An integrator builds milling cells for pattern shops and stage and exhibition makers. They carve large foam and soft-board shapes from all sides and now glue them up from small machined pieces. The integrator needs a six-axis milling robot arm that travels on a linear track, with a spindle on its wrist and a rotary table in front.

Each cell goes to a different hall. It stands on the customer's existing, uneven floor and runs two shifts in foam dust behind a fence. Later jobs may carry heavier tools than the spindle, so the arm must keep its full rating. The control cabinet stands apart and is supplied separately. It brings servo power from a 400 V supply, 6 bar air and chilled water. Tools and tool holders already exist at most sites.

| Need | Target or limit |
|---|---|
| Volume | 60 cells a year |
| Payload at the tool flange | 210 kg |
| Reach, first axis to wrist centre | at least 2.4 m |
| Track travel and speed | at least 1.3 m, 0.8 m/s |
| Track length, buffers included | at most 4.0 m |
| Speed of first three axes / wrist axes | at least 75 / 90°/s |
| Table diameter | at least 1.0 m |
| Depth of cut in foam, one pass | at least 180 mm |
| Form error on a foam part | at most 1 mm |
| Correction for an uneven floor | at least 15 mm up or down |
| Mass of the cell without cabinet | at most 4 t |
| Overrun (ISO 10218-1) | first three axes stopped mechanically from full speed with full load, drive power off |
| Tool flange | ISO 9409-1-160-6-M10 |
| Tool holders | BT30 |
| Works cost without cabinet | at most €120,000 |

## Design

**1. What 210 kg at full stretch does**

I set the shoulder 350 mm in front of the first axis, with a 1,250 mm link and a 1,100 mm forearm. The wrist centre then reaches 2,700 mm and the flange 2,930 mm. The payload alone puts 2,060 N × 2.58 m = 5.3 kNm on the shoulder. With link, arm and wrist I estimate 11.1 kNm there, and about 14 kNm tipping the carriage. The moving mass is about 2.16 t: arm 1,270 kg, carriage 400, riser 280, payload 210.

**2. Lifting the shoulder above the work**

The table top is at 630 mm, and a 486 mm foam block ends near 1,125 mm. The cutter tip hangs 458 mm below the flange axis, so the wrist works at about 1,580 mm. Bolted straight to the carriage, the shoulder would sit at 1,200 mm and the arm would have to reach upward to pass over the block. A 500 mm riser puts it at 1,700 mm. Its Ø780 × 12 tube tilts the flange by only 0.05 mm under 14 kNm.

**3. A track that accepts a poor floor**

Two welded 120 × 180 × 12 tubes carry the rails. They weigh about 310 kg together. A 60 mm slab, 720 wide and 3,100 long, would weigh 1,050 kg and bring the cell to the 4 t limit. Feet stand every 950 mm. An 18 kN roller at mid-span bends a tube by FL³/48EI = 0.06 mm, which is 0.2 mm at full reach. M20 studs lift the track 23 mm or lower it 29 mm; beyond that the carriage would meet the stud ends.

Profiled ball rails are the alternative. They need the carriage and both seats true to each other, and foam dust gets at their balls. The cost aim settles it: flat steel rails with track rollers, whose 1 mm eccentric studs take up the welded carriage's errors.

**4. Holding the carriage down**

The carrying rollers run 765 mm apart. The weight resists tipping with 21 kN × 0.38 m = 8 kNm, and the arm tips with 14. The far side would lift, so every corner has one roller above the rail and one below. Four side rollers guide it.

**5. Keeping weight off the motors**

- **Shoulder:** the A2 motor holds 28 Nm × 213 × 0.8 = 4.8 kNm without limit, against 11.1 needed. A gas-spring balancer pulls 17 to 23 kN on a 295 mm crank and leaves about 4.6 kNm (estimate). The alternative, a larger motor and reducer, costs more and adds mass.
- **Wrist:** its three 9.8 kg motors sit behind the elbow and drive through nested shafts. Placed at the wrist, they would add about 0.4 kNm to A3 and use up its margin.
- **Castings:** link arm, arm, fork and cheek are aluminium A356, because the motors lift them. Base and column are ductile iron, which is stiffer and loads no lifting axis. The compact swing housing in the wrist is ductile iron as well.

**6. Torque, axis by axis**

With one axis moving at a time, all servomotors stay within 3,000 rpm at the speeds in the check. The wrist drives are coupled, so the controller must slow them when several wrist axes turn together.

| Axis | Needed | Drive, rated / peak | Reducer rating |
|---|---|---|---|
| Track | 3.8 kN takes 2.16 t to 1 m/s in 0.6 s | 3.8 / 16.8 kN | 20 kN |
| A1 | 7 kNm gives 86°/s in 0.8 s (estimate) | 2.6 / 11.3 kNm | 7.0 kNm |
| A2 | 4.6 kNm held (estimate) | 2.7, standing 4.8 / 11.9 | 7.0 |
| A3 | 4.4 kNm held (estimate) | 2.7, standing 4.8 / 11.9 | 4.9 |
| A4, A5 | 2,060 N × 0.23 m = 0.47 kNm | 0.98, 0.85 / 3.4, 2.9 | 1.4 |
| A6 | 0.41 kNm with the load 0.2 m off axis | 0.50 / 1.7 | 0.7 |
| Table | turning only | 0.89 / 3.1 | 1.4 |

The reducers' own main bearings carry the joints; on A5 a ball bearing supports the other side. Their tilting capacity, and drive peaks above the reducer ratings, must be agreed with the supplier and capped in the controller.

**7. Stopping a runaway arm**

Rubber is too bulky for kilojoules at a 202.5 mm radius. I use steel cups that fold once and are then replaced. Those of A1 and A2 have 4 mm walls and should give 24 kNm; those of A3 have 3 mm and should give 15. A1 turns more than a full circle, so its stop block drags a dog along a groove in the base.

**8. Spindle across the flange**

From cap to cutter tip the spindle is 852 mm long. In line with the flange, it would put the tip that far out and cutting forces would twist the wrist. Set across, its axis is 300 mm from the flange. It is a bought 7.5 kW BT30 unit, held by two split clamps. The long cutter projects 210 mm and is limited to 9,000 rpm, half its whirling speed.

**9. Cables that follow six axes**

An energy chain feeds the carriage. The motor cables loop round A1 under a spun cone, and those of A3 to A6 climb inside the link arm. The spindle's conduit has a spare bight in the valve box, which pays out as the wrist winds it on.

**Making, at 60 a year**

- Sand casting for the large hollow arm pieces: patterns are affordable at this number, and cores give closed sections. Most machined faces carry 4 mm of stock.
- Sawn, laser-, plasma- or flame-cut S235 for the frames of track, carriage, riser and pedestal. They are welded, stress-relieved, then milled, with 2 mm left on the main seats.
- Ground alloy steel for the wrist shafts.
- Bought: motors, reducers, bevel gears, belts, bearings, balancer, spindle, rollers and chain.

**Assembly**

1. Level the track, fit the rack and rails, and roll the carriage on from one end.
2. Fit gearbox, end bows, troughs and riser.
3. Join column, A1 reducer and base, and bolt them to the riser.
4. Add A2 reducer, link arm, balancer and arm.
5. Build the wrist on a bench, plug its shafts into the arm, then fit rear belts and motors.
6. Fit valve box, spindle and table; lay the cables; zero all axes with gauge cartridges.

**Service**

- The wrist comes out with its three shafts once the motor plate is off and the A6 tube's pulley is slid off.
- Rear belts are plucked through two plugged ports to read their tension.
- The cable loop is reached through a hand hole in the cone.

**Check against the brief**

| Target | Verdict |
|---|---|
| 60 a year | the processes chosen suit it; that more than one cell a week gets done isn't shown, and needs the machining and assembly hours worked out |
| 210 kg | holding torque not shown, even with the load's centre at the flange: 4.8 kNm is only 4% above the estimated 4.6, so the arm's weights and the balancer's pull must be worked out at every angle of A2 before release; tilting capacity of the reducers to be confirmed; missed for continuous full-speed motion at full stretch, where A2 and A3 need 4.6 and 4.4 kNm against 2.7. Is running there at milling feeds, with 4.8 kNm for those estimated 4.6, enough for the buyer? If not, or if the arm comes out heavier, both need dearer, heavier motors with more than 4.6 kNm / (213 × 0.8) = 27 Nm at 3,000 rpm, as A3's also weighs on A2 |
| Reach | met, 2,700 mm |
| Travel, speed | met, 1,550 mm and 1.0 m/s |
| Track length | met, 3,466 mm over the buffer studs |
| Axis speeds | met, 84 to 86°/s and, with one wrist axis moving at a time, 100 to 184°/s |
| Table | met, Ø1,140 mm |
| Depth of cut | met, 198 mm of flutes |
| Form error | not shown; the play and give of reducers and wrist gears at full reach must be worked out against the 1 mm, then a carved foam part measured |
| Floor correction | met, 23 mm up, 29 mm down |
| Mass | met by estimate, 3.3 t |
| Mechanical stops | to be tested; in doubt where the link arm falls and where A3 folds up |
| Flange, tool holders | met, six M10 on Ø160 mm with a Ø100 mm pilot; BT30 spindle |
| Works cost | not costed; flat rails, welded track and bought drives serve it, but prices and hours must be added up against the €120,000 before release |
| Two shifts in foam dust | the wrist shafts run behind seals; the life of the open track rollers, rails and greased rack has yet to be worked out, at 18 kN on a roller |

Weak spots, and what must change:

- How far the stops' cups fold is only estimated. I have a sample from every batch of bar crushed before its cups are fitted.
- A2's cups should fold 30 to 33 mm, and the balancer allows 34, which is too little to rely on. A2 and the lug that catches the falling link arm must end 3° earlier: 202.5 mm × 3 × π/180 gives 11 mm more room and costs the elbow 65 mm of reach downward. With that it must be worked out how far A2 may sink over table and block, as in the pose drawn 2° already bring the cutter to the foam.
- If A3 hits its stop with the arm folded up, the belt cover may touch the link arm first: it is clear up to 155°, where A3 ends, but not far beyond. A3 brings ½ × 1,000 kgm² × (1.47 rad/s)² = 1.1 kJ to its cup, with load and rotor (estimate). Against 4.4 kNm of weight the cup folds 1.1 / (15 − 4.4) = 0.10 rad, or 21 mm. An end at 145° would leave 9° or 32 mm, but keep the wrist centre 0.67 m from the shoulder, where it now comes to 0.47. It must be worked out how the arm then still folds clear of the block.
- The conduits miss their bend radius: at the ends of A3 and wrist travel they bend to about 60 mm, where 135 is usual. They are wearing parts, but hold power cables: the valve box must be wider, as the bight in it has room for only 130 mm, and the controller must stop these axes before any bend is under 135 mm, at angles to be worked out. The bight tightens as it pays out, so it must be checked that the wrist still turns far enough to carve from all sides.

The model that follows doesn't have the earlier ends of A2 and A3, the wider valve box or the conduits' angles. Until they are settled I won't release it; stronger motors, which it doesn't have either, wait for the buyer's answer.

design.py (build123d, millimetres) builds the pieces and their assembly, and ends with product, the parts list, where each made piece names the folder of its shop programs. Its other words: bodies: what moves as one, the first standing still; joins: how the copies of a body hold; joints: a tree, each at 0 in the pose drawn; stops: copies that meet at the end of a range; loops: pins that close a linkage; couples: gears, screws, belts and cables; followers: pushed along until they touch; order: each copy with the way it comes from, and how far; show: about six seconds of the product at work; stands: false if it is held, hung or bolted down; mounted: what a wall, door or bench holds; pushed: stays until it is moved on; yearly: how many are made in a year; spec: the ratings, loads, sizes and flows of such a product; drives: what moves each axis; tools: tool points with their payload; harnesses: wires and cables with their ends, holds and runs, cut to length; tolerances: datums, sizes and fits that matter, by piece. Part 1 of 7:

FILE: design.py
"""Milling cell: a 210 kg six-axis arm with a spindle, on a roller track, before a rotary table."""
import math
from bisect import bisect
from collections import namedtuple
from functools import cache
from itertools import accumulate

from build123d import *


X, Y, Z = Vector(1, 0, 0), Vector(0, 1, 0), Vector(0, 0, 1)
CUT = Mode.SUBTRACT
BOTH = (-1, 1)
PITCH = {3: 0.5, 4: 0.7, 5: 0.8, 6: 1, 8: 1.25, 10: 1.5, 12: 1.75, 16: 2, 20: 2.5, 24: 3}  # ISO 261 coarse
CLEAR = {3: 3.4, 4: 4.5, 5: 5.5, 6: 6.6, 8: 9, 10: 11, 12: 13.5, 16: 17.5, 20: 22, 24: 26}  # ISO 273 medium
HEAD = {3: 5.5, 4: 7, 5: 8.5, 6: 10, 8: 13, 10: 16, 12: 18, 16: 24, 20: 30, 24: 36, 30: 46}  # ISO 4762 heads, ISO 4017 flats
STOCK, LEAD_IN, PRESS, PLAY = 4, 0.8, 0.06, 0.05  # on machined cast faces; chamfers; interference; off a pilot
SKIM, REAM = 2, 0.2  # milled off a weldment's seat after welding; left for a reamer
RELIEF_HEAT, RELIEF_HOURS = 600, 2  # track frame, carriage, riser, pedestal, base and column are stress-relieved before they are milled
SOLUTION_HEAT, AGE_HEAT, AGE_HOURS = 540, 155, 5  # link arm, arm, fork and cheek are quenched and aged to T6 before they are milled
DOWEL, CHEEK_DOWEL, FOOT_DOWEL = (10, 30), (12, 30), (20, 45)  # ISO 2338 m6 in H7
COLLAR_MORE, COLLAR_SUNK = 4, 2  # in light alloy a diamond pin has a collar, which the joint shuts in
ALLOY_WASHER, OUTPUT_WASHER = (18, 10.5, 2), (30, 17, 4)  # under the M10 and M16 heads that bear on light alloy
TIGHT, SEAT_FIT, HUB_FIT, SHAFT_LEAD_IN = 0.012, 0.02, 0.04, 0.3  # on shaft seats (k5); off bearing bores (N7); under the shrunk pinion; chamfers
PARALLEL_KEY_B = 6  # width
PARALLEL_KEY_H = 6  # height
PARALLEL_KEY_L = 14  # length over the round ends
PARALLEL_KEY_CHAMFER = 0.3  # chamfer of the long edges
KEY, KEY_LENGTH, KEY_SUNK, KEYWAY = PARALLEL_KEY_B, PARALLEL_KEY_L, 3, 3.2  # DIN 6885 A
WIDE_KEYS = {32: 10, 42: 12}  # on the solid shafts of these diameters; the thin-walled tubes take the small key, which bears 57 N/mm2 at most on them

# Axes. The robot's frame has x forward, y to its left and z up from its foot.
SHOULDER_OUT, SHOULDER_UP, LINK_LENGTH, ARM_DROP, ARM_LENGTH, FLANGE_OUT = 350, 750, 1250, 55, 1100, 230
POSE = {"A1": 0, "A2": -55, "A3": 135, "A4": 0, "A5": -80, "A6": 0}
LIMITS = {"A1": (-185, 185), "A2": (-146, 0), "A3": (-119, 155), "A4": (-350, 350), "A5": (-125, 125), "A6": (-350, 350)}
TRAVEL = (-1150, 400)

# Track
TRACK_MID, TRACK_LENGTH = -225, 3100
BEAM_W, BEAM_H, BEAM_WALL, BEAM_Y, BEAM_TOP = 120, 180, 12, 300, 285  # its top is the milled seat of the rail
SEAT_LENGTH, SEAT_T, LIP = 1540, 20, 3  # bars welded on the tubes; rails and rack lie against milled lips
SEAT_X, TUBE_TOP = (TRACK_LENGTH - SEAT_LENGTH) / 2, BEAM_TOP - SEAT_T
BEAM_IN, BEAM_OUT, BEAM_CAP_T = BEAM_Y - BEAM_W / 2, BEAM_Y + BEAM_W / 2, 5
TIE, TIE_WALL, TIE_TOP, PAN_T = 100, 6, 205, 5  # cross members under the drip pan
FEET_X = [TRACK_MID + 950 * k for k in (-1.5, -0.5, 0.5, 1.5)]
LUG, LUG_Z, STUD_X, STUD_Y, STUD_LENGTH = (140, 75, 20), 105, 38, 403, 165
FLOOR_PLATE, FLOOR_PLATE_Y = (190, 290, 20), 490
RAIL_W, RAIL_H, RAIL_Y, RAIL_BOLT_Y = 100, 35, 350, 328
RAIL_BOLTS_X = [120 * (k - 12.5) for k in range(26)]
MODULE, PINION_TEETH, RACK_TEETH, RACK, RACK_Z, LEDGE_LENGTH, LIP_W = 4, 20, 160, 40, 235, 2000, 5
RACK_LENGTH, PITCH_LINE = RACK_TEETH * MODULE * math.pi, LIP_W - BEAM_IN + RACK - MODULE
PINION_X, PINION_Y, PINION_BORE = 745, PITCH_LINE + MODULE * PINION_TEETH / 2, 42
RACK_X = PINION_X - 35 * MODULE * math.pi
RACK_BOLTS_X, RACK_DOWELS_X, RACK_BOLT_Y = [250 * (k - 3.5) for k in range(8)], (-750, 750), LIP_W - BEAM_IN + 15
BRUSH_X, BRUSH_D = 560, 16
BOW_T, BOW_W, BOW_LEG, BOW_OUT, BOW_Y, BOW_BOLTS_X = 45, 52, 200, 165, 297, (-165, -105, -45)
BUFFER_D, BUFFER_Y, BUFFER_STUD = 84, 62, 70
TROUGH, TROUGH_T, TROUGH_Y, TROUGH_Z, TROUGH_ARM, TROUGH_ARM_W = (1530, 280, 135), 3, 660, 145, 40, 20
TROUGHS_X, TROUGH_BOLT_X, EARTH_Z = [TRACK_MID + s * (TROUGH[0] / 2 + 0.5) for s in BOTH], 560, 168
CHAIN_W, CHAIN_H, CHAIN_PITCH, CHAIN_PLATE, CHAIN_BAR, CHAIN_CLIP = 210, 90, 85, 14, 5, (56, 20)
# From its fixed end: links that lie in the trough, the slopes of those in the bend, links that rise toward the carriage, and level ones
CHAIN_FROM, CHAIN_LYING, CHAIN_BEND, CHAIN_RISING, CHAIN_LEVEL = -498, 6, (176, 130, 83, 46, 22), 4, 4
RELIEF, RELIEF_X, CABLES_UP, CABLES_BEND_X = (30, 180, 52), -175, 28, -985  # the cables lie on the lower cross bars

# Carriage and riser
DECK, DECK_T, DECK_TOP, WEB_T, WEB_Y, WEB_LOW = 990, 25, 450, 20, 475, 312
DECK_LOW, STRIKE_POST = DECK_TOP + SKIM - DECK_T, (80, 100)
BLOCK_W, BLOCK_T, BLOCK_LOW, BLOCK_STEP = 150, 90, 195, 300
BLOCK_X, BLOCK_Y = (DECK - BLOCK_W) / 2, DECK / 2 - BLOCK_T
ROLLER, SIDE_ROLLER = (90, 35, 30, 88), (52, 24, 20, 42)  # across, wide, stud, stud's length
ROLLERS_Z, NUT_SUNK = (BEAM_TOP + RAIL_H + ROLLER[0] / 2, BEAM_TOP - ROLLER[0] / 2), 22
HOLDER, HOLDER_TOP, HOLDER_ROOF, PRELOAD = (90, 70, 70), 344, 24, 0.02
SHELF_END, SHELF_W, SHELF_TOP = 880, 630, 370
GEARBOX_IN, TRACK_BELT, TRACK_PULLEY_W, GEARBOX_BOLTS, GEARBOX_NOSE = 83, 192, 26, 98, (76, 92)
BELT_SET, NUT_FRAME_T = 7, 12  # a motor that drives a belt slides so far to set the tension; its screws go into a frame behind the plate
GAUGE_PLATE, GAUGE_PLATE_X, GAUGE_PLATE_TOP, GAUGE_AT = (115, 280, 10), 283, 412, (268, 165)
# Mastering: the gauge pushes a cartridge's feeler out, 22 at most, until it drops into a notch on the other side of the joint
FEELER, NOTCH, GAUGE_R, A3_GAUGE_R = (4, 30), 2, 150, 180
NOTCH_BLOCK, NOTCH_SCREW_Y, NOTCH_SUNK, GAUGE_POST = (12, 30, 20), 9, 4, (40, 39, 12)  # on tool flange and table top, and on the pedestal
GAUGE_HOLDER, GAUGE_FOOT, GAUGE_HOLES = (30, 148, 15), (50, 3), (10, 33, 133)  # from the wrist root over the fork's neck: two screws and the cartridge
MASTERING = {"track": -1100, "A1": 0, "A2": -90, "A3": 90, "A4": 0, "A5": 0, "A6": 0, "table": 0}
RISER_D, RISER_WALL, RISER_H, RISER_FLANGE = 780, 12, 500, 30
FOOT_Z, FOOT_PCD = DECK_TOP + RISER_H, 920

# Bought drives. A motor's shaft and a reducer's output point along z from the face that is bolted on.
Motor = namedtuple("Motor", "side length cap pilot pcd screw flange shaft reach")
MAIN_MOTOR, WRIST_MOTOR = Motor(180, 225, 150, 114, 200, 12, 18, 32, 58), Motor(120, 205, 104, 95, 130, 8, 14, 20, 58)
A3_MOTOR = MAIN_MOTOR._replace(side=205, length=255, cap=186, pcd=235)
SOCKET_Y, SOCKET_BACK, SOCKET_OUT = 22, 22, 16  # two M23 sockets on the rear cap
Reducer = namedtuple("Reducer", "d body output pilot flange length pcd screws screw out_pcd out_screws out_screw bore")
BIG = Reducer(440, 370, 330, 15, 32, 100, 405, 24, 16, 280, 16, 16, 50)  # A1 and A2
MID = Reducer(325, 270, 240, 15, 28, 75, 298, 24, 12, 195, 12, 16, 30)  # A3
ROLL = Reducer(245, 195, 175, 12, 20, 45, 220, 20, 10, 150, 12, 10, 70)  # A4, hollow
BEND = Reducer(245, 195, 175, 12, 20, 45, 220, 20, 10, 155, 16, 10, 36)  # A5 and the table
SMALL = Reducer(194, 156, 146, 10, 16, 36, 175, 16, 8, 124, 12, 8, 36)  # A6
RATIO = {"A1": 201, "A2": 213, "A3": 213, "A4": 179, "A5": 159, "A6": 97, "table": 159, "track": 12}
# End stops: a dowelled block with two buffers on the bolt rings of A1, A2 and A3; its middle, half its width, and how far beyond the range it meets, in degrees
STOP_AT, STOP_HALF, STOP_FOOT, OVERRUN = {BIG: 225, MID: 22.5}, {BIG: 17, MID: 7.5}, 30, 1
STOP_SCREWS, STOP_PINS, STOP_DOWEL = {BIG: (-7.5, 7.5), MID: (-22.5, -7.5, 7.5, 22.5)}, {BIG: (0,), MID: (-15, 15)}, (16, 40)
# A buffer is a steel cup that folds up, and is renewed after a crash; those of A1 and A2 have the thicker wall
STOP_BUFFER, STOP_WALL, STOP_FLOOR, STOP_R, STOP_GAP, STOP_SUNK = (28, 90), {BIG: 4, MID: 3}, 5, BIG.pcd / 2, 13, {BIG: 20, MID: 14}
DRAG_AT, DRAG_HALF, DRAG_SUNK, DRAG_H = -90, 12, 25, 69  # A1 turns more than once round, so its block drags a dog to the end of a groove in the base
DOG_KEEPER, DOG_SCREW_R, DOG_SCREW_STEP = (212, 233, 4), 226, 27  # radii and thickness of the strip that keeps the dog in; radius and degrees between its screws
DOG_HEAD_R, DOG_HEAD_Z, DOG_NECK = 228, 31, 206  # the dog's head reaches over the strip and its screws, and takes a buffer's whole rim

# Base and column
BASE_D, BASE_FLANGE, CONE_SEAT, CONE_D, CONE_TOP_D, CONE_TOP, CONE_T = 980, 35, 88, 850, 762, 288, 3
BOLT_PAIRS, FOOT_RELIEF = (45, 135, 225, 315), 4  # the foot bears under its pairs of bolts, and is relieved between them
TRAY_D, TRAY_BORE, TRAY_T, TRAY_PCD = 904, 680, 12, 715
INLET_X, INLET, INLET_WALL, SOCKET_PLATE_T = -535, (130, 220, 200), 8, 6  # connector housing: the length of its seat, its width and height
INLET_SOCKETS = {"motors": (48, 85), "data": (60, 155), "spindle": (-5, 155), "valves": (-65, 155), "hoses": (-54, 85)}  # y and z
BULKHEADS, BULKHEAD_T = {"motors": ((100, 58), (76, 50)), "hoses": ((84, 50), (74, 24))}, 4  # flange and window
ROUND_SOCKETS = {"data": (20, 26), "spindle": (20, 26), "valves": (16, 14)}  # thread and barrel
WAIST_Z, FOOT_D, FOOT_RIM, FOOT_WEB, FOOT_TOP, A1_MOTOR_Z = 345, 710, 320, 372, 400, 405
BULB_D, BULB_MOUTH, BULB_Y, BULB_WALL, A2_MOTOR_Y = 476, 356, 70, 23, 112
BULB_END, BULB_LEAN = 294, 6  # its mouth leans forward and up
# The neck: rows of z; x and y of its right front edge, of the middle of its front, and of its left front edge; y of its left flank, and of its left rear edge
NECK_ROWS = [(374, 328, -50, 320, 126, 220, 250, 272, 284), (402, 340, 14, 328, 148, 245, 252, 274, 283), (428, 355, 50, 343, 160, 276, 254, 277, 282),
             (454, 378, 66, 366, 166, 314, 257, 283, 280), (490, 418, 72, 408, 168, 370, 262, 296, 277), (545, 476, 72, 472, 170, 440, 268, 318, 270),
             (600, 522, 72, 522, 170, 496, 256, 312, 254), (680, 540, 72, 540, 170, 520, 240, 280, 236)]
NECK_REAR, NECK_WALL = 125, 22
TAIL_Y, TAIL_T, CABLE_WAY = 232, 30, Vector(-270, 60, FOOT_TOP)
POCKET, POCKET_WALL, POCKET_Z, POCKET_X, POCKET_Y = (400, 200, 100), 8, 540, -100, (345, -490)
POCKET_FACE, POCKET_BOLTS_X = POCKET_Y[0] - POCKET[1] / 2, (-120, 0, 120)
STAND, STAND_WALL, STAND_Y, STAND_BOLTS_Y = (120, 320, 80), 10, -405, (-272, -312)
STAND_Z = POCKET_Z - POCKET[2] / 2 - STAND[2]
RDC, RDC_AT, RDC_WALL, RDC_SIDE, RDC_LID = (220, 170, 72), (-10, 335, 405), 8, 12, 3
LID_CORD, LID_GROOVE, LID_GROOVE_IN, SIGNAL_CABLE = 2, (2.5, 1.55), 9.2, 5.4  # the lid squeezes its O-ring by 22%; each cable has a gland of its own
BOARD, BOARD_T, BOARD_UP = (170, 110), 1.6, 18
GUARD_W, GUARD_T, GUARD_FROM, GUARD_TO, GUARD_SCREWS = 72, 3, -20, 85, (0, 60)  # degrees down from the front
PIVOT, CRANK, CRANK_ANGLE, EYE_Y, EYE_W, EYE_PLAY, PIN_D, PIN_SUNK = (-500, 620), 295, 99, -170, 50, 0.04, 45, 64  # balancer
PIN_SEAT, PIN_HEAD, PIN_CAP, PIN_NECK = 55, (66, 6), (62, 8), EYE_W + 0.2
EYES_APART = (563, 958)  # shut and open; a buffer of A2 has folded 34 mm and stopped the arm before the piston meets its end
BALANCER_BORE = (84, 494)  # from the rear eye
PISTON_D, ROD_D, CHARGE = 56, 40, 140

# Link arm: rows of x, y from, y to, z from, z to, fullness
HUB_D, HEAD_D, LINK_WALL, HUB_WALL, RECESS = 470, 316, 24, 35, 6
LINK_OUT = {0: -340, LINK_LENGTH: -312}
LINK_ROWS = [(0, -290, -45, -212, 212, 3.5), (200, -330, -58, -196, 196, 3.5), (450, -372, -105, -170, 170, 3.2), (700, -382, -145, -155, 155, 3.2),
             (950, -350, -188, -146, 146, 3.5), (1080, -320, -202, -142, 142, 3.5), (1250, -296, -206, -140, 140, 3.5)]
LINK_COVERS, COVER_T, LINK_PADS = ((0, 330, 390), (LINK_LENGTH, 222, 280)), 4, ((430, -385), (900, -372))

# Arm: rows of x, z from, z to, y from, y to, fullness
ARM_REAR, ARM_FRONT, ELBOW_Y, A3_MOTOR_Y, BULKHEAD = -275, 515, -125, 140, -220
ARM_ROWS = [(ARM_REAR - STOCK, -250, 140, -92, 92, 5), (-130, -266, 140, -110, 110, 4.5), (0, -264, 135, -114, 114, 4), (130, -228, 106, -117, 117, 3),
            (280, -187, 73, -121, 121, 2.2), (400, -178, 68, -123, 123, 2), (ARM_FRONT + STOCK, -178, 68, -123, 123, 2)]
ARM_ROOM = [(ARM_REAR - 60, -230, 120, -62, 62, 4), (ARM_REAR, -230, 120, -62, 62, 4), (-130, -242, 118, -82, 82, 4), (0, -240, 110, -86, 86, 4), (130, -204, 84, -92, 92, 3),
            (280, -166, 52, -99, 99, 2.2), (400, -155, 45, -100, 100, 2), (470, -145, 35, -90, 90, 2), (ARM_FRONT + 60, -145, 35, -90, 90, 2)]
MOTOR_PLATE_T, MOTOR_PITCH, WINDOW_X, WINDOW, WINDOW_Y = 20, 125, 405, (120, 92), 112
TUBE_D, SPACER_END, ROOT_END, SPIGOT, ROOT_SUNK = 245, 580, 660, 5, 17
BOX, BOX_T, BOX_AT, BOX_TILT, DOOR_H, DOOR_GAP = (450, 300, 185), 1.5, (135, 0, 222), 9, 20, 3
BRACKET_W, BRACKET_T, BRACKET_BEND, BRACKET_LEG, BRACKET_BOLTS_X = 130, 6, 8, 105, (-370, 36)

# Wrist, from the point where its three axes meet
NECK_X, NECK_D, COVER_R, FORK_REAR, WRIST_RECESS = ROOT_END + ROLL.length - ARM_LENGTH, 195, 101, -348, 4
FORK_LEFT, FORK_GAP, FORK_RIGHT, BELT_COVER_H, COVER_GRIP = 96, -85, -108, 69, 15
CAP_D, CAP_Y, CAP_T = 190, 121, 14
CHEEK_JOINT, CHEEK_END, CHEEK_GRIP = 80, -338, 101  # the cheek is parted from the fork along its ridge, to let the gears and the swing housing in
# The skin of fork and cheek: rows of x; half its height in the middle; y, half the height and the rounding of its right side, and of its left; how round it still is
FORK_ROWS = [(-382, 96, -124, 84, 60, 98, 85, 58, 1), (-364, 96, -126, 84, 60, 98, 85, 58, 0.85), (-346, 96, -130, 82, 56, 100, 84, 54, 0.42), (-324, 97, -134, 77, 42, 106, 81, 38, 0.1),
             (-280, 98, -139, 74, 28, 116, 79, 23, 0), (-230, 100, -140, 86, 22, 125, 79, 18, 0), (-170, 103, -140, 97, 20, 131, 79, 16, 0), (-110, 105, -140, 100, 20, 132, 85, 14, 0),
             (-50, 106, -140, 100, 20, 131, 98, 10, 0), (-10, 106, -140, 100, 20, 130, 103, 6, 0), (0, 106, -140, 100, 20, 130, 103, 6, 0)]
FORK_CROWN = 60
BROW, BROW_SLOPE = (-136, 46), 28  # between the cheeks the fork's top and bottom fall to these corners
SWING_Y, NOSE_X = FORK_LEFT + WRIST_RECESS - BEND.length, 178
BEVEL_M, BEVEL_TEETH, BEVEL_FACE, BEVEL_TOE, BEVEL_BACK, BEVEL_KEY = 3, 25, 14, 30, 56, 43
REAR_APEX, FRONT_APEX, CHAMBER, BEARINGS_FROM = -300, -210, 60, 64
PULLEY_W, BELT_W, A6_BELT, A5_BELT, SLEEVE_NEEDLES = 20, 15, 129, 155, 96
TRUNNION_SEAT, TRUNNION_END, NOSE_BEARINGS_TO, NOSE_SEAT_END, NOSE_KEY = 87, 108, 108, 117, 149
PULLEY_SEAT, SLIDE, PULLER_R = 18, 0.03, 25  # pulleys slide on cold (F7 on k5), and have a key, a set screw and two M4 for a puller
WRIST_TEETH, WRIST_PULLEY_W, WRIST_BELT_W = 40, 24, 20  # the belts in the cheek pull 220 N at the motor's rated torque and 750 N at its peak
A6_REAR_BELT, A4_REAR_BELT, HUB_SCREW, A6_HUB, A6_HUB_SCREW = -260, -237, 15, 18, 22
# The belts of A6 and A5 are 10 and 5 longer than their pulleys need, and go on slack. An eccentric roller then bends the upper run in;
# it is drawn in the middle of its throw, which takes up 7.6 and 5.4 in all
IDLER_D, IDLER_W, IDLER_HUB, IDLER_THROW, IDLER_SUNK = 40, 22, 30, 6, 10
WristBelt = namedtuple("WristBelt", "centres length idler")  # idler: from A5 toward the side shaft
WRIST_BELTS = [WristBelt(-REAR_APEX, 810, 70), WristBelt(-FRONT_APEX, 625, 115)]
RETAINER_T, RETAINER_SPIGOT, SHIM, THRUST_RING, BULKHEAD_WASHER = 5, 2, 0.5, (80, 62, 10), (18, 6.4, 1.6)
# The belt shafts run in pairs of tapered roller bearings, shimmed to 0.02 of end play. With both belts set for their peak pull, the outer 32004 of A5 carries 2.9 kN
# and the outer 32907 3.4 kN: 7100 and 5600 hours at top speed, and five times that in use
BEARINGS_TO = TRUNNION_END - RETAINER_SPIGOT - SHIM
SEALS = {"Side": (20, 35, 7), "Sleeve": (35, 47, 7), "Cross": (20, 26, 4), "Nose": (20, 42, 7), "Tube": (40, 62, 7), "Spacer": (24, 32, 4)}  # shaft, bore, width
SEAL_LAND, LAND_HRC = 9, 56  # each lip runs on a land that is so wide and so hard at least, and plunge-ground (DIN 3760)
A4_TUBE, A6_TUBE, SLEEVE, SHAFT_D = (55, 46), (40, 31.2), (35, 26 - SEAT_FIT), 20
TUBE_NEEDLES = (47, 20)  # HK4020: outside diameter and width
A4_HUB, A4_HUB_SCREW = 30, -21  # the input of the A4 reducer holds its tube by a set screw, so that the tube comes out with the wrist
A4_SPAN = (A4_REAR_BELT - PULLEY_W / 2, ROOT_END + 36)
A6_BEARING_END = ARM_LENGTH + REAR_APEX - BEVEL_TOE + 8
A6_SPAN = (A6_REAR_BELT - PULLEY_W / 2 - A6_HUB, A6_BEARING_END + SEALS["Spacer"][2] + 1)
PILOT_X, STEADY_X, END_CAP = -162, -108, (32, 7)  # the A5 shaft runs in the fork's front wall and near both ends of the A6 tube; it would whirl at 5900 rpm, twice its top speed
A5_SPAN = (-235, ARM_LENGTH + PILOT_X + 7)
TAPERED = {"32004": (20, 42, 15), "32907": (35, 55, 14)}
BEARINGS = {"6004": (20, 42, 12), "6804": (20, 32, 7), "6008": (40, 68, 15), "6914": (70, 100, 16), **TAPERED}
TOOL_FLANGE, TOOL_PCD, TOOL_PILOT = 200, 160, 100  # ISO 9409-1-160-6-M10

# Spindle and its mount
ADAPTER_D, ADAPTER_T, ADAPTER_NECK, SADDLE_X, SADDLE = 260, 36, 100, 390, (25, 170, 176)
ADAPTER_LUG = (8, 7)  # height, and half the width in degrees
SPINDLE_X, SPINDLE_D, SPINDLE_LOW, SPINDLE_CAP, SPINDLE_TOP, SPINDLE_NOSE = 530, 125, -163, 278, 394, -190
BAND_T, BAND_GAP, BAND_SCREW_Y, BAND_EAR, SADDLE_UP = 38, 2, 73, 22, 22
HOLDER_PLATE, HOLDER_PLATE_X, HOLDER_LEAN = (80, 160, 10), -45, 85  # it bridges the cradles, and carries the conduit's holder between them
BAND_Z = (SADDLE[2] - BAND_T) / 2
HOLDER_END, CUTTER_D, CUTTER_TIP = -248, 20, -458
CUTTER_RPM = 9000  # the limit in the controller's tool table: half the speed at which this long cutter whirls

# Table
TABLE_AT, TABLE_TURN, TABLE_D, TABLE_T, TABLE_TOP = (-15, -1705, 0), 4, 1140, 20, 630
PEDESTAL_D, PEDESTAL_WALL, PEDESTAL_HEAD, TABLE_BASE, TABLE_BASE_TOP = 504, 8, 30, (800, 800, 25), 150
TABLE_SEAT = TABLE_TOP - TABLE_T - BEND.length
ANCHOR_PLATE, ANCHOR_Y = (120, 250, 12), 100  # of a foot; a drill reaches its holes past the base
HATCH_Z, HATCH_ANGLE, HATCH_T = (190, 390), 36, 2
HATCH_WINDOW = (6 - HATCH_ANGLE, HATCH_ANGLE - 6, HATCH_Z[0] + 25, HATCH_Z[1] - 25)
WORK_PLATE, FOAM_SHEET, FOAM = (1220, 330, 6), (430, 326, 3), (400, 290, 486)
CLAMP_AT, CLAMP_TURN, STRAP_Y = (515, 148), 38, 188
CONDUIT, CLAMP_UP, CLAMP_BOLT, CLAMP_FOOT, GROMMET_HOLE = 38.7, 32, 24, 4, 56  # corrugated conduit NW 29 and its holders
ELBOW_HOLE, ELBOW_RING = 125, 110  # the conduit leaves the link arm through a wide ring
SLANT_HOLE, SLANT = 90, 50  # the conduit enters the valve box at a slant, so that its loop lies close
BUSH_M, BUSH_BORE, BUSH_LENGTH, BUSH_NUT = 63, 50, 11, 7  # the spindle's conduit slides through this bush in the valve box
PANEL, PANEL_AT, PANEL_UP = (386, 256, 3), (-248, 4), 85  # it carries the valves, on spacers above the conduit's bight
TRUNK, WAIST_HOLE = 41, 64  # all the arm's cables and hoses in one sleeve


def facing(at, out, x=None):
    """The plane through at whose z points along out."""
    return Plane(Vector(at), x_dir=x or (Y if abs(out.X) > 0.1 else X), z_dir=out)


def put(at, out=Z, x=None):
    return Location(facing(at, out, x))


def circle(at, axis, pcd, count, start=0):
    """Points of a bolt circle."""
    return [facing(at, axis).from_local_coords(polar(pcd / 2, start + 360 * k / count)) for k in range(count)]


def polar(r, angle, z=0):
    return Vector(r * math.cos(math.radians(angle)), r * math.sin(math.radians(angle)), z)


def grid(xs, ys, zs):
    return [Vector(x, y, z) for x in xs for y in ys for z in zs]


def pair(half, middle=0):
    return middle - half, middle + half


def shifted(points, by):
    return [p + by for p in points]


def spot(frame, *at):
    return (frame * Pos(*at)).position


def heading(frame, way):
    return spot(frame, way) - frame.position


def belt_stretches(belt, height):
    """The length and the turn of each stretch of a wrist belt's pitch line, from the start of its lower run, with the idler's axis at that height."""
    r, back, dips = 5 * WRIST_TEETH / (2 * math.pi), IDLER_D / 2 + 1.2, []
    for run in (belt.idler, belt.centres - belt.idler):
        apart = math.hypot(run, height)
        dips.append((math.sqrt(apart ** 2 - (r + back) ** 2), math.asin((r + back) / apart) - math.atan2(height, run)))
    (down, a), (up, b) = dips
    return [(belt.centres, 0), (r * (math.pi + a), math.pi + a), (down, 0), (back * (a + b), -a - b), (up, 0), (r * (math.pi + b), math.pi + b)]


def idler_height(belt):
    """Where the idler draws its belt taut."""
    low, high = 0, 50
    while high - low > 1e-9:
        middle = (low + high) / 2
        low, high = (middle, high) if sum(length for length, _ in belt_stretches(belt, middle)) > belt.length else (low, middle)
    return low


def chain_pivots(slopes):
    steps = [Vector(p.X, 0, p.Y) for p in (polar(CHAIN_PITCH, a) for a in slopes)]
    return list(accumulate(steps, initial=Vector(CHAIN_FROM, TROUGH_Y, CHAIN_SEATS[0] + CHAIN_H / 2)))


CHAIN_SEATS = (TROUGH_Z + TROUGH_T, DECK_LOW)
CHAIN_RISE = math.degrees(math.asin((CHAIN_SEATS[1] + CHAIN_H / 2 - chain_pivots(CHAIN_BEND)[-1].Z) / (CHAIN_RISING * CHAIN_PITCH)))
CHAIN_SLOPES = [180] * CHAIN_LYING + [*CHAIN_BEND] + [CHAIN_RISE] * CHAIN_RISING + [0] * CHAIN_LEVEL
CHAIN_PIVOTS = chain_pivots(CHAIN_SLOPES)
SHOULDER = Vector(SHOULDER_OUT, 0, SHOULDER_UP)
ROBOT = Pos(0, 0, FOOT_Z) * Rot(0, 0, -90)
LINK = ROBOT * Pos(SHOULDER) * Rot(0, POSE["A2"], 0)
ARM = LINK * Pos(LINK_LENGTH, 0, 0) * Rot(0, POSE["A3"], 0)
SHAFTS = ARM * Pos(0, 0, -ARM_DROP)
FORK = SHAFTS * Pos(ARM_LENGTH, 0, 0)
SWING = FORK * Rot(0, POSE["A5"], 0)
SPINDLE = SWING * Pos(SPINDLE_X, 0, 0)
BOX_ON_ARM = Pos(BOX_AT) * Rot(0, -BOX_TILT, 0)
VALVE_BOX = ARM * BOX_ON_ARM
RDC_BOX = ROBOT * Pos(RDC_AT)
PEDESTAL = Pos(TABLE_AT)
TABLE = PEDESTAL * Rot(0, 0, TABLE_TURN)
TRACK_ENDS = [Pos(TRACK_MID, 0, 0) * Rot(0, 0, a) * Pos(TRACK_LENGTH / 2, 0, BEAM_TOP + LIP) for a in (0, 180)]
CRANK_PIN = Vector(polar(CRANK, CRANK_ANGLE).X, EYE_Y, polar(CRANK, CRANK_ANGLE).Y)
PIVOT_PIN = Vector(PIVOT[0], EYE_Y, PIVOT[1])
PULL = spot(LINK, CRANK_PIN) - spot(ROBOT, PIVOT_PIN)
BALANCER = put(spot(ROBOT, PIVOT_PIN - Y * (EYE_W / 2 + 0.1)), PULL.normalized(), X)

# Screw patterns, on the face where the thread begins
STUDS = [Vector(x + dx, y, FLOOR_PLATE[2]) for x in FEET_X for y in pair(STUD_Y) for dx in pair(STUD_X)]
RACK_BOLTS = [Vector(RACK_X + x, RACK_BOLT_Y, RACK_Z) for x in RACK_BOLTS_X]
BOW_BOLTS = grid(BOW_BOLTS_X, pair(BOW_Y - BOW_W / 2), [0])
BUFFERS = grid([BOW_OUT - BOW_W], pair(BUFFER_Y), [BOW_T / 2])
TROUGH_ARMS_X = [x + dx for x in TROUGHS_X for dx in pair(TROUGH_BOLT_X)]
TROUGH_BOLTS = grid(TROUGH_ARMS_X, pair(115, TROUGH_Y), [TROUGH_Z])
CHAIN_BOLTS = grid([CHAIN_FROM - 42], pair(CHAIN_W / 2 + 16, TROUGH_Y), CHAIN_SEATS[:1]) + grid([RELIEF_X - 85], pair(CHAIN_W / 2 - 24, TROUGH_Y), CHAIN_SEATS[1:])
RELIEFS = [Vector(x, TROUGH_Y, z) for x, z in zip((RELIEF_X + CHAIN_PITCH, RELIEF_X), CHAIN_SEATS)]
RELIEF_BORES, RELIEF_BOLTS = ((48, 33.5), (0, 25), (-44, 17.5)), grid([0], pair(80), [0])
GEARBOX_AT, TRACK_MOTOR_AT = Vector(PINION_X, PINION_Y, SHELF_TOP), Vector(PINION_X, PINION_Y + GEARBOX_IN + TRACK_BELT, SHELF_TOP)
GEARBOX_FEET = grid(pair(GEARBOX_BOLTS), pair(GEARBOX_BOLTS + 28), [0])
BRUSH_AT = Vector(BRUSH_X, PITCH_LINE + MODULE + BRUSH_D / 2, SHELF_TOP - WEB_T)
GAUGE_PLATE_BOLTS = grid(pair(32, GAUGE_PLATE_X), [-WEB_Y], [GAUGE_PLATE_TOP - 22])
SWITCH_BOLTS = grid(pair(15), [WEB_Y], [WEB_LOW + 48])
CAM, CAM_BOLT, CAM_LAP, SWITCH_GAP = (80, 55, 12), 22, 15, 5  # the cams stand so high that the switch doesn't sense the trough
CAMS = grid((TRAVEL[0] - 55, TRAVEL[1] + 55), [TROUGH_Y - TROUGH[1] / 2], [TROUGH_Z + TROUGH[2] - CAM_LAP])
SWITCH_LOW = CAMS[0].Z - CAM_LAP + CAM[1] + SWITCH_GAP
FOOT_BOLTS = [polar(FOOT_PCD / 2, a + d) for a in BOLT_PAIRS for d in pair(7.5)]
FOOT_PINS = [polar(FOOT_PCD / 2, a) for a in (0, 180)]
CONE_SCREWS = [polar(1, a) for a in range(0, 360, 60)]
TRAY_SCREWS = circle((0, 0, CONE_TOP), Z, TRAY_PCD, 8)
INLET_BOLTS = grid(pair(25, INLET_X - 30), pair(INLET[1] / 2 + 12), [BASE_FLANGE])
POCKET_BOLTS = grid([POCKET_X + x for x in POCKET_BOLTS_X], [POCKET_FACE], [POCKET_Z])
STAND_BOLTS = grid([0], STAND_BOLTS_Y, [STAND_Z])
RDC_BOLTS = grid(pair(60), pair(66), [0])
RDC_LID_SCREWS = grid((-96, -32, 32, 96), pair(RDC[1] / 2 - 4.5), [RDC[2]]) + grid(pair(RDC[0] / 2 - 4.5), pair(32), [RDC[2]])
RDC_SOCKETS, RDC_VENT = grid([RDC[0] / 2], (-10, 40), [48]), Vector(RDC[0] / 2, -55, 36)
BOARD_SCREWS = grid(pair(BOARD[0] / 2 - 5), pair(BOARD[1] / 2 - 5), [0]) + grid([0], pair(BOARD[1] / 2 - 5), [0])
PLATE_BOLTS = grid([ARM_REAR], pair(76), (-ARM_DROP - 95, -ARM_DROP, -ARM_DROP + 95))
PLATE_DOWELS = [Vector(ARM_REAR, 76 * s, 35 * s - ARM_DROP) for s in BOTH]
BELT_PORTS = [Vector(x, -92, s * MOTOR_PITCH / 2 - ARM_DROP) for x, s in ((A4_REAR_BELT, 1), (A6_REAR_BELT + 5, -1))]  # to pluck the rear belts and read their tension
WRIST_MOTORS = [Vector(ARM_REAR - MOTOR_PLATE_T, 0, z) for z in (MOTOR_PITCH, -MOTOR_PITCH, 0)]
ROOT_BOLTS = circle((ARM_FRONT, 0, 0), X, ROLL.pcd, 10, 9)
WINDOW_SCREWS = grid(pair(50, WINDOW_X), [WINDOW_Y], [-ARM_DROP])
BRACKET_BOLTS = [Vector(x, y, z) for x, z in zip(BRACKET_BOLTS_X, (-BRACKET_T, -BRACKET_LEG)) for y in pair(35)]
PANEL_LOW = BOX_T + PANEL_UP
PANEL_BOLTS = [*grid([-433], pair(112), [0]), Vector(-135, -92), Vector(-68, 45)]
VALVES_AT, COUPLER_AT = (Vector(x, y, PANEL_LOW + PANEL[2]) for x, y in ((-205, -45), (-225, 30)))
BOX_BOLTS, (VALVE_BOLTS, COUPLER_BOLTS) = grid([-45], pair(45), [0]), (grid(pair(50, p.X), [p.Y], [0]) for p in (VALVES_AT, COUPLER_AT))
CHEEK_BOLTS, CHEEK_DOWELS = grid((-292, -256, -220), [CHEEK_JOINT], pair(58)), grid((-322, -150), [CHEEK_JOINT], [0])
FORK_THREADS = [Vector(x, y, 90) for x, half in ((-292, 42), (-300, 20), (-284, 20)) for y in pair(half)]  # for a cable holder
COVER_SCREWS = [Vector(x, FORK_RIGHT, s * z) for x, z in ((-316, 50), (-150, 87), (0, 89), (78, 42)) for s in BOTH]
RETAINER_HOLES, TRUNNION_HOLES = circle((0, 0, 0), Z, 54, 4, 45), circle((0, 0, 0), Z, 62.5, 6)
RETAINER_SCREWS, TRUNNION_SCREWS = [Vector(x + p.X, FORK_RIGHT, p.Y) for x in (FRONT_APEX, REAR_APEX) for p in RETAINER_HOLES], [Vector(p.X, -TRUNNION_END, p.Y) for p in TRUNNION_HOLES]
IDLER_SCREWS = [Vector(-belt.idler - s * IDLER_THROW, FORK_RIGHT, idler_height(belt)) for belt, s in zip(WRIST_BELTS, BOTH)]
BULKHEAD_SCREWS = grid([BULKHEAD], [0], pair(BEARINGS["6914"][1] / 2 + 6, -ARM_DROP))
TOOL_BOLTS, TOOL_PIN = circle((FLANGE_OUT, 0, 0), X, TOOL_PCD, 6), Vector(FLANGE_OUT, 0, TOOL_PCD / 2)
SADDLE_BOLTS = grid([SADDLE_X], pair(32), pair(18))
CRADLE_BOLTS = grid([SADDLE_X + SADDLE[0]], pair(60), pair(BAND_Z, SADDLE_UP))
BAND_BOLTS = grid([SPINDLE_X - BAND_GAP], pair(BAND_SCREW_Y), pair(BAND_Z, SADDLE_UP))
HOLDER_PLATE_BOLTS = grid((-72, -44), [-SADDLE[1] / 2], pair(BAND_Z))
TABLE_FEET = grid(pair(360), pair(360), [0])
HATCH_SCREWS = [(polar(1, a), z) for a in pair(HATCH_ANGLE - 3) for z in (HATCH_Z[0] + 12, HATCH_Z[1] - 12)]
NOTCH_SCREWS, GAUGE_SCREWS = grid([0], pair(NOTCH_SCREW_Y), [0]), grid([0], GAUGE_HOLES[:2], [0])
# Seats of the notch blocks, whose notch looks along x, and of the gauge holder, which lies along y
FLANGE_NOTCH, TABLE_NOTCH, ROOT_GAUGE = put((TOOL_FLANGE / 2 - 2, 0, -13), X, -Z), put((-185, 0, TABLE_TOP - TABLE_T), -Z, -X), put((0, 1.5 - TUBE_D / 2, 5), -Y)
STRAP_STUDS = grid([0], pair(STRAP_Y), [TABLE_TOP])


def seat(bearing):
    return round(BEARINGS[bearing][1] - SEAT_FIT, 2)


def case_bolts(unit, at, axis):
    return circle(at, axis, unit.pcd, unit.screws, 180 / unit.screws * (unit is BIG))


def output_bolts(unit, at, axis):
    return circle(at, axis, unit.out_pcd, unit.out_screws, 180 / unit.out_screws)


def output_dowels(unit, z):
    return circle(Z * z, Z, 120, 2) if unit is BEND else []


def stop_bolts(unit, z):
    return [polar(unit.pcd / 2, a, z) for a in STOP_SCREWS[unit]]


def stop_pins(unit, middle=0):
    return [polar(unit.pcd / 2, middle + a, unit.flange) for a in STOP_PINS[unit]]


def stop_turn(unit):
    """Degrees from a stop block's middle to the middle of a buffer, which lies square to its radius."""
    return STOP_HALF[unit] + math.degrees(math.atan(STOP_BUFFER[1] / 2 / STOP_R))


def stop_buffers(unit):
    """Places on the two ends of a stop block that lies about +x."""
    return [Rot(0, 0, s * stop_turn(unit)) * put((STOP_R, -s * STOP_BUFFER[1] / 2, unit.length - STOP_GAP - STOP_BUFFER[0] / 2), Y * s) for s in BOTH]


def stop_reach(unit):
    """Degrees from a stop block's middle to the lug, at the end of the range."""
    return stop_turn(unit) + math.degrees(math.atan(STOP_BUFFER[1] / (2 * STOP_R - STOP_BUFFER[0]))) + OVERRUN


def motor_bolts(unit, at, axis):
    return circle(at, axis, unit.pcd, 4, 45)


def cover_screws(x, d):
    return circle((x, LINK_OUT[x], 0), Y, d - 18, 6, 30)


def clamp_bolts(place):
    return [spot(place, x, 0, 0) for x in pair(CLAMP_BOLT)]


# Conduit holders: z stands on the face, x lies along the conduit
LEDGE_CLAMP = put((RDC_AT[0], 392, FOOT_WEB + STOCK), -Z)
POCKET_CLAMPS = [put((POCKET_X, POCKET_Y[1] + 40, POCKET_Z + POCKET[2] / 2)), put((POCKET_X + 160, POCKET_Y[1] - POCKET[1] / 2, POCKET_Z), -Y, Z)]
LINK_CLAMPS = [put((x, y, 0), -Y) * Rot(0, 0, a) for (x, y), a in zip(LINK_PADS, (0, 20))]  # the upper one turns the slack behind the head
RIM_CLAMPS = [put(polar(FOOT_D / 2 + 3, a, WAIST_Z), polar(1, a), polar(1, a + 90)) for a in (38, -22)]
ARM_CLAMP, BRACKET_CLAMP = put((265, 0, 92), Z, Y), put((0, 20, -45), X)
PANEL_CLAMP = put((-88, 112, PANEL_LOW), -Z, X)
CRADLE_CLAMP = Pos(HOLDER_PLATE_X, -SADDLE[1] / 2 - HOLDER_PLATE[2], 0) * Rot(0, HOLDER_LEAN, 0) * put((0, 0, 0), -Y, Z)


# ---------------------------------------------------------------- features

def outline(points):
    """A face through corners (x, y), or (x, y, radius) where they are rounded."""
    corners, edges = [], []
    for before, (x, y, *r), after in zip(points[-1:] + points[:-1], points, points[1:] + points[:1]):
        p = Vector(x, y)
        if r and r[0]:
            a, b = (Vector(*before[:2]) - p).normalized(), (Vector(*after[:2]) - p).normalized()
            half = math.acos(a.dot(b)) / 2
            corners.append((p + a * (r[0] / math.tan(half)), p + (a + b).normalized() * (r[0] / math.sin(half) - r[0]), p + b * (r[0] / math.tan(half))))
        else:
            corners.append((p,))
    for corner, following in zip(corners, corners[1:] + corners[:1]):
        if len(corner) == 3:
            edges.append(Edge.make_three_point_arc(*corner))
        if (following[0] - corner[-1]).length > 1e-6:
            edges.append(Edge.make_line(corner[-1], following[0]))
    face = Face(Wire(edges))
    return face if face.normal_at().Z > 0 else -face


def blended(points, d=0, share=0):
    """A smooth section for a loft through corners (x, y, run): each is rounded over so much of its two sides, or over what they have room for.
    A share of its form may be that of the circle d about the origin."""
    poles, edges = [], []
    for (*start, a), (*stop, b) in zip(points[-1:] + points, points):
        p, q = Vector(*start), Vector(*stop)
        way = (q - p) / ((q - p).length ** 6 + (a + b) ** 6) ** (1 / 6)
        poles += [p + way * 0.32 * a, p + way * 0.75 * a, (p + q + way * 0.75 * (a - b)) / 2, q - way * 0.75 * b, q - way * 0.32 * b]
    step = 360 / len(poles)
    poles = 2 * [p + (polar(d / 2 * (1 + math.radians(step) ** 2 / 6), 180 + step * k) - p) * share for k, p in enumerate(poles, -2)]
    for k in range(2, 5 * len(points), 5):
        a, b, c, *middle, e, f, g = poles[k - 1:k + 7]
        edges.append(Edge.make_bspline([(a + b * 4 + c) / 6, (b * 2 + c) / 3, c, *middle, e, (e + f * 2) / 3, (e + f * 4 + g) / 6], [0, 0, 0, *range(6), 5, 5, 5], 3))
    return Wire(edges)


def oblong(w, h, r=0, at=(0, 0)):
    return [(at[0] + a * w / 2, at[1] + b * h / 2, r) for a, b in ((-1, -1), (1, -1), (1, 1), (-1, 1))]


def hexagon(flats):
    return [tuple(polar(flats / math.sqrt(3), a))[:2] for a in range(0, 360, 60)]


def sector(r0, r1, a0, a1, corner=0, flush=None):
    """A face between two radii and two angles, with rounded corners; flush: the radii of another sector, whose ends it shares."""
    shrink = math.degrees(2 * corner / sum(flush or (r0, r1)))
    arcs = [Edge.make_three_point_arc(*(polar(r, a) for a in (a0 + shrink, (a0 + a1) / 2, a1 - shrink))) for r in (r0 + corner, r1 - corner)]
    wire = Wire([*arcs, *(Edge.make_line(arcs[0] @ t, arcs[1] @ t) for t in (0, 1))])
    return Face(wire.offset_2d(corner) if corner else wire)


def slab(points, z0, z1, plane=Plane.XY, mode=Mode.ADD):
    """Extrudes an outline from z0 to z1 of a plane."""
    extrude(plane.offset(z0) * outline(points), z1 - z0, dir=plane.z_dir, mode=mode)


def side_slab(points, y0, y1, mode=Mode.ADD):
    """Extrudes an outline in x and z from y0 to y1."""
    slab(points, -y0, -y1, Plane.XZ, mode)


def turn(rows, plane=Plane.XY, mode=Mode.ADD):
    """Revolves a half section of (diameter, z, corner radius) about a plane's z."""
    revolve(plane * (Plane.XZ * outline([(d / 2, *rest) for d, *rest in rows])), Axis(plane.origin, plane.z_dir), mode=mode)


def disc(d, z0, z1, plane=Plane.XY, bore=0, lead=0, mode=Mode.ADD):
    """A round or a ring, with a lead-in chamfer at both outer edges."""
    rim = [(d - 2 * lead, z0), (d, z0 + lead), (d, z1 - lead), (d - 2 * lead, z1)] if lead else [(d, z0), (d, z1)]
    turn([(bore, z0), *rim, (bore, z1)], plane, mode)


def sink(points, out, rows):
    """Cuts a stepped hole of (diameter, depth) at each point of a face that looks along out."""
    shape = Solid.revolve(Plane.XZ * outline([(0, -rows[0][1]), *((d / 2, -z) for d, z in rows)] + [(0, -rows[-1][1])] * bool(rows[-1][0])), 360, Axis.Z)
    add([Plane(Vector(p), z_dir=out) * shape for p in points], mode=CUT)


def drilled(points, out, d, depth, above=0):
    sink(points, out, [(d, -above), (d, depth)])


def counterbored(points, out, m, depth, sunk, room=2):
    sink(points, out, [(HEAD[m] + room, 0), (HEAD[m] + room, sunk), (CLEAR[m], sunk), (CLEAR[m], depth)])


def reamed(points, out, d, depth, point=0.18):
    """Blind dowel holes, with the drill a little deeper than the reamer."""
    core, floor = d - REAM, depth + 0.5
    sink(points, out, [(d, 0), (d, depth), (core, depth), (core, floor), (0, floor + point * core)])


def notched(at, out, along, length):
    """A mastering notch in a face that looks along out."""
    slab([(0, -NOTCH), (NOTCH + 1, 1), (-NOTCH - 1, 1)], *pair(length / 2), Plane(Vector(at), out.cross(along), along), CUT)


def tapped(points, out, m, depth, above=0):
    """Blind threads, with the tap drill three pitches deeper."""
    core, floor = m - PITCH[m], depth + 3 * PITCH[m]
    sink(points, out, [(m, -above), (m, depth), (core, depth), (core, floor), (0, floor + 0.18 * core)])


def key_seats(d, places):
    """Closed keyways on the +x side of a shaft along z."""
    for z in places:
        slab(oblong(KEY, KEY_LENGTH, KEY / 2, (0, z)), d / 2 - KEY_SUNK, d, Plane.YZ, CUT)


def key_width(d):
    return WIDE_KEYS.get(round(d), KEY)

def fitted_key(d, z):
    w = key_width(d)
    slab(oblong(w, w + 22, w / 2, (0, z)), d / 2 - KEY_SUNK, d / 2 + KEY - KEY_SUNK, Plane.YZ)


def keyed_bore(d, z0, z1):
    disc(d, z0, z1, mode=CUT)
    slab(oblong(d / 2, key_width(d), at=(d / 4 + KEYWAY, 0)), z0, z1, mode=CUT)


def tube_section(w, h, wall, length, plane):
    """A length of rectangular hollow section, centred on a plane."""
    slab(oblong(w, h, 1.5 * wall), -length / 2, length / 2, plane)
    slab(oblong(w - 2 * wall, h - 2 * wall, wall / 2), -length / 2, length / 2, plane, CUT)


def folded_tray(length, width, height, t):
    """A sheet with four sides folded up at a radius of t, and reliefs at its corners."""
    for span, run, plane in ((length, width, Plane.XZ), (width, length, Plane.YZ)):
        a = span / 2
        slab([(-a, height), (-a, 0, 2 * t), (a, 0, 2 * t), (a, height), (a - t, height), (a - t, t, t), (t - a, t, t), (t - a, height)], 2 * t - run / 2, run / 2 - 2 * t, plane)


def rolled(r, t, a0, a1, z0, z1, plane=Plane.XY, mode=Mode.ADD):
    """A sheet rolled to the inner radius r, from one angle to another."""
    revolve(plane * (Rot(0, 0, a0) * (Plane.XZ * outline([(r, z0), (r + t, z0), (r + t, z1), (r, z1)]))), Axis(plane.origin, plane.z_dir), a1 - a0, mode=mode)


# What is milled on a casting: at is the middle of the finished floor, out the way to the tool, depth the metal above the floor.
Seat = namedtuple("Seat", "name at out d depth inner fit", defaults=(STOCK, 0, False))
Flat = namedtuple("Flat", "name at out size depth r", defaults=(STOCK, 10))
Groove = namedtuple("Groove", "name at out radii angles depth r")


def collar_seat(at, out, d):
    return Seat("collar seat", at - out * COLLAR_SUNK, out, d + COLLAR_MORE + 1, COLLAR_SUNK)


def machined(cuts):
    for cut in cuts:
        plane, top = facing(cut.at, cut.out), cut.depth
        if isinstance(cut, Flat):
            slab(oblong(*cut.size, cut.r), 0, top + 1, plane, CUT)
        elif isinstance(cut, Groove):
            extrude(plane * sector(*cut.radii, *cut.angles, cut.r), top + 1, dir=plane.z_dir, mode=CUT)
        elif cut.fit:
            turn([(cut.inner, 0), (cut.d, 0), (cut.d, top - LEAD_IN), (cut.d + 4 * LEAD_IN, top + LEAD_IN), (cut.inner, top + LEAD_IN)], plane, CUT)
        else:
            disc(cut.d, 0, top + 1, plane, cut.inner, mode=CUT)


def section(x, y0, y1, z0, z1, n, draft=1.5):
    """A closed outline across x; n is 2 for an ellipse, more for a fuller one. Both halves lean in from the parting."""
    y, mid, half, edges = (y0 + y1) / 2, (z0 + z1) / 2, (y1 - y0) / 2, []
    for high in (z1 - mid, z0 - mid):
        lean = math.tan(math.radians(draft)) * abs(high)
        turns = [k * math.pi / 200 for k in range(201)]
        rise = [abs(math.sin(t)) ** (2 / n) if 0 < k < 200 else 0 for k, t in enumerate(turns)]
        fine = [Vector(x, y + (half - lean * r) * math.copysign(abs(math.cos(t)) ** (2 / n), math.cos(t)), mid + high * r) for t, r in zip(turns, rise)]
        run = [0, *accumulate((b - a).length for a, b in zip(fine, fine[1:]))]
        spots = [(bisect(run, s := run[-1] * k / 12) - 1, s) for k in range(1, 12)]
        points = [fine[0], *(fine[i] + (fine[i + 1] - fine[i]) * ((s - run[i]) / (run[i + 1] - run[i])) for i, s in spots), fine[-1]]
        ways = [Vector(0, -lean, way * high).normalized() * (run[-1] / 12) for way in (1, -1)]
        edges.append(Edge.make_spline(points, ways, parameters=list(range(13)), scale=False))
    return Wire(edges)


def eased(rows, count):
    """So many rows at even steps of the first size, on curves that pass through the given ones and never overshoot them."""
    rates = [[(v - u) / (b[0] - a[0]) for u, v in zip(a, b)] for a, b in zip(rows, rows[1:])]
    slopes = [rates[0], *([2 * p * q / (p + q) if p * q > 0 else 0 for p, q in zip(a, b)] for a, b in zip(rates, rates[1:])), rates[-1]]
    for i in range(count):
        x = rows[0][0] + i * (rows[-1][0] - rows[0][0]) / (count - 1)
        k = min(bisect([r[0] for r in rows], x), len(rows) - 1) - 1
        h = rows[k + 1][0] - rows[k][0]
        t = (x - rows[k][0]) / h
        yield [(1 + 2 * t) * (1 - t) ** 2 * a + t * (1 - t) ** 2 * h * p + t * t * (3 - 2 * t) * b + t * t * (t - 1) * h * q for a, b, p, q in zip(rows[k], rows[k + 1], slopes[k], slopes[k + 1])]


def flowing(rows, wall=0, plane=Plane.XY, count=14):
    """A smooth solid along x through the rows, or the room inside its wall."""
    rows = [(x, y0 + wall, y1 - wall, z0 + wall, z1 - wall, n) for x, y0, y1, z0, z1, n in rows]
    return Solid.make_loft([plane * section(*row) for row in eased(rows, count)])


# ---------------------------------------------------------------- track

def make_floor_plate():
    w, length, t = FLOOR_PLATE
    with BuildPart() as plate:
        slab(oblong(w, length, 4), 0, t)
        drilled(grid(pair(65), [length / 2 - 35], [t]), Z, CLEAR[20], t)  # M20 floor anchors
        drilled(grid(pair(STUD_X), [STUD_Y - FLOOR_PLATE_Y], [t]), Z, 20, t)
    return plate.part


def make_foot_lug():
    w, length, t = LUG
    with BuildPart() as lug:
        slab([(-w / 2, 0), (w / 2, 0), (w / 2, length, 6), (-w / 2, length, 6)], 0, t)
        drilled(grid(pair(STUD_X), [STUD_Y - BEAM_OUT], [t]), Z, CLEAR[20], t)
    return lug.part


SEAT_HOLES = grid([x - SEAT_X for x in RAIL_BOLTS_X if x > 0], [RAIL_BOLT_Y - BEAM_Y], [0]) + grid([s * (SEAT_LENGTH / 2 + x) for x in BOW_BOLTS_X for s in BOTH], [BOW_Y - BOW_W / 2 - BEAM_Y], [0])
SEAT_CUTS = [Flat("top", (0, -BEAM_W / 4, LIP), Z, (SEAT_LENGTH + 24, BEAM_W / 2 + 6), SKIM), Flat("rail seat", (0, RAIL_Y - RAIL_W / 2 - BEAM_Y + 32, 0), Z, (SEAT_LENGTH + 24, 64), LIP + SKIM)]
LEDGE_CUTS = [Flat("top", (0, 7, LIP), Z, (LEDGE_LENGTH + 24, 14), SKIM, 6), Flat("rack seat", (0, LIP_W + RACK / 2 + 1, 0), Z, (LEDGE_LENGTH + 24, RACK + 2), LIP + SKIM)]
LEDGE_PINS, RACK_PINS = grid(RACK_DOWELS_X, [RACK_BOLT_Y + BEAM_IN], [0]), grid(RACK_DOWELS_X, [RACK_BOLT_Y - PITCH_LINE], [RACK])


def make_beam():
    with BuildPart() as beam:
        tube_section(BEAM_W, BEAM_H, BEAM_WALL, TRACK_LENGTH, Plane.YZ)
        drilled([p + Vector(x, 0, BEAM_H / 2) for x in pair(SEAT_X) for p in SEAT_HOLES], Z, 18, BEAM_WALL + 1)  # run-out for the taps
    return beam.part


def make_beam_cap():
    """Closes the tube's end, and leaves half its wall for the weld."""
    with BuildPart() as cap:
        slab(oblong(BEAM_H - BEAM_WALL, BEAM_W - BEAM_WALL, BEAM_WALL), 0, BEAM_CAP_T)
    return cap.part


def make_rail_seat():
    """Milled and tapped on the welded frame, in one plane and line with the others. It fits either end of a beam."""
    with BuildPart() as bar:
        slab(oblong(SEAT_LENGTH, BEAM_W), -SEAT_T, LIP + SKIM)
        machined(SEAT_CUTS)
        drilled(SEAT_HOLES, Z, 12, SEAT_T, LIP)
    return bar.part


def make_notch_post():
    """Stands out from the beam to the carriage's gauge."""
    length = WEB_Y + GAUGE_PLATE[2] - FEELER[1] - 10 - BEAM_OUT
    with BuildPart() as post:
        slab(oblong(40, length, at=(0, -length / 2)), -5, 5)
        notched(-Y * length, -Y, Z, 10)
    return post.part


def make_cross_member():
    with BuildPart() as member:
        tube_section(TIE, TIE, TIE_WALL, 2 * BEAM_IN, Plane.ZX)
        drilled([(0, 0, -TIE / 2)], -Z, 9, TIE_WALL + 1)  # vent
    return member.part


def make_drip_pan():
    with BuildPart() as pan:
        slab(oblong(FEET_X[-1] - FEET_X[0] + TIE, 2 * BEAM_IN), 0, PAN_T)
    return pan.part


def make_rack_ledge():
    h = RACK_Z - TIE_TOP - PAN_T
    with BuildPart() as ledge:
        slab(oblong(LEDGE_LENGTH, RACK + LIP_W, at=(0, (RACK + LIP_W) / 2)), -h, LIP + SKIM)
        machined(LEDGE_CUTS)
        drilled(grid(RACK_BOLTS_X, [RACK_BOLT_Y + BEAM_IN], [0]), Z, 10, h)
        drilled(LEDGE_PINS, Z, DOWEL[0], h)
    return ledge.part
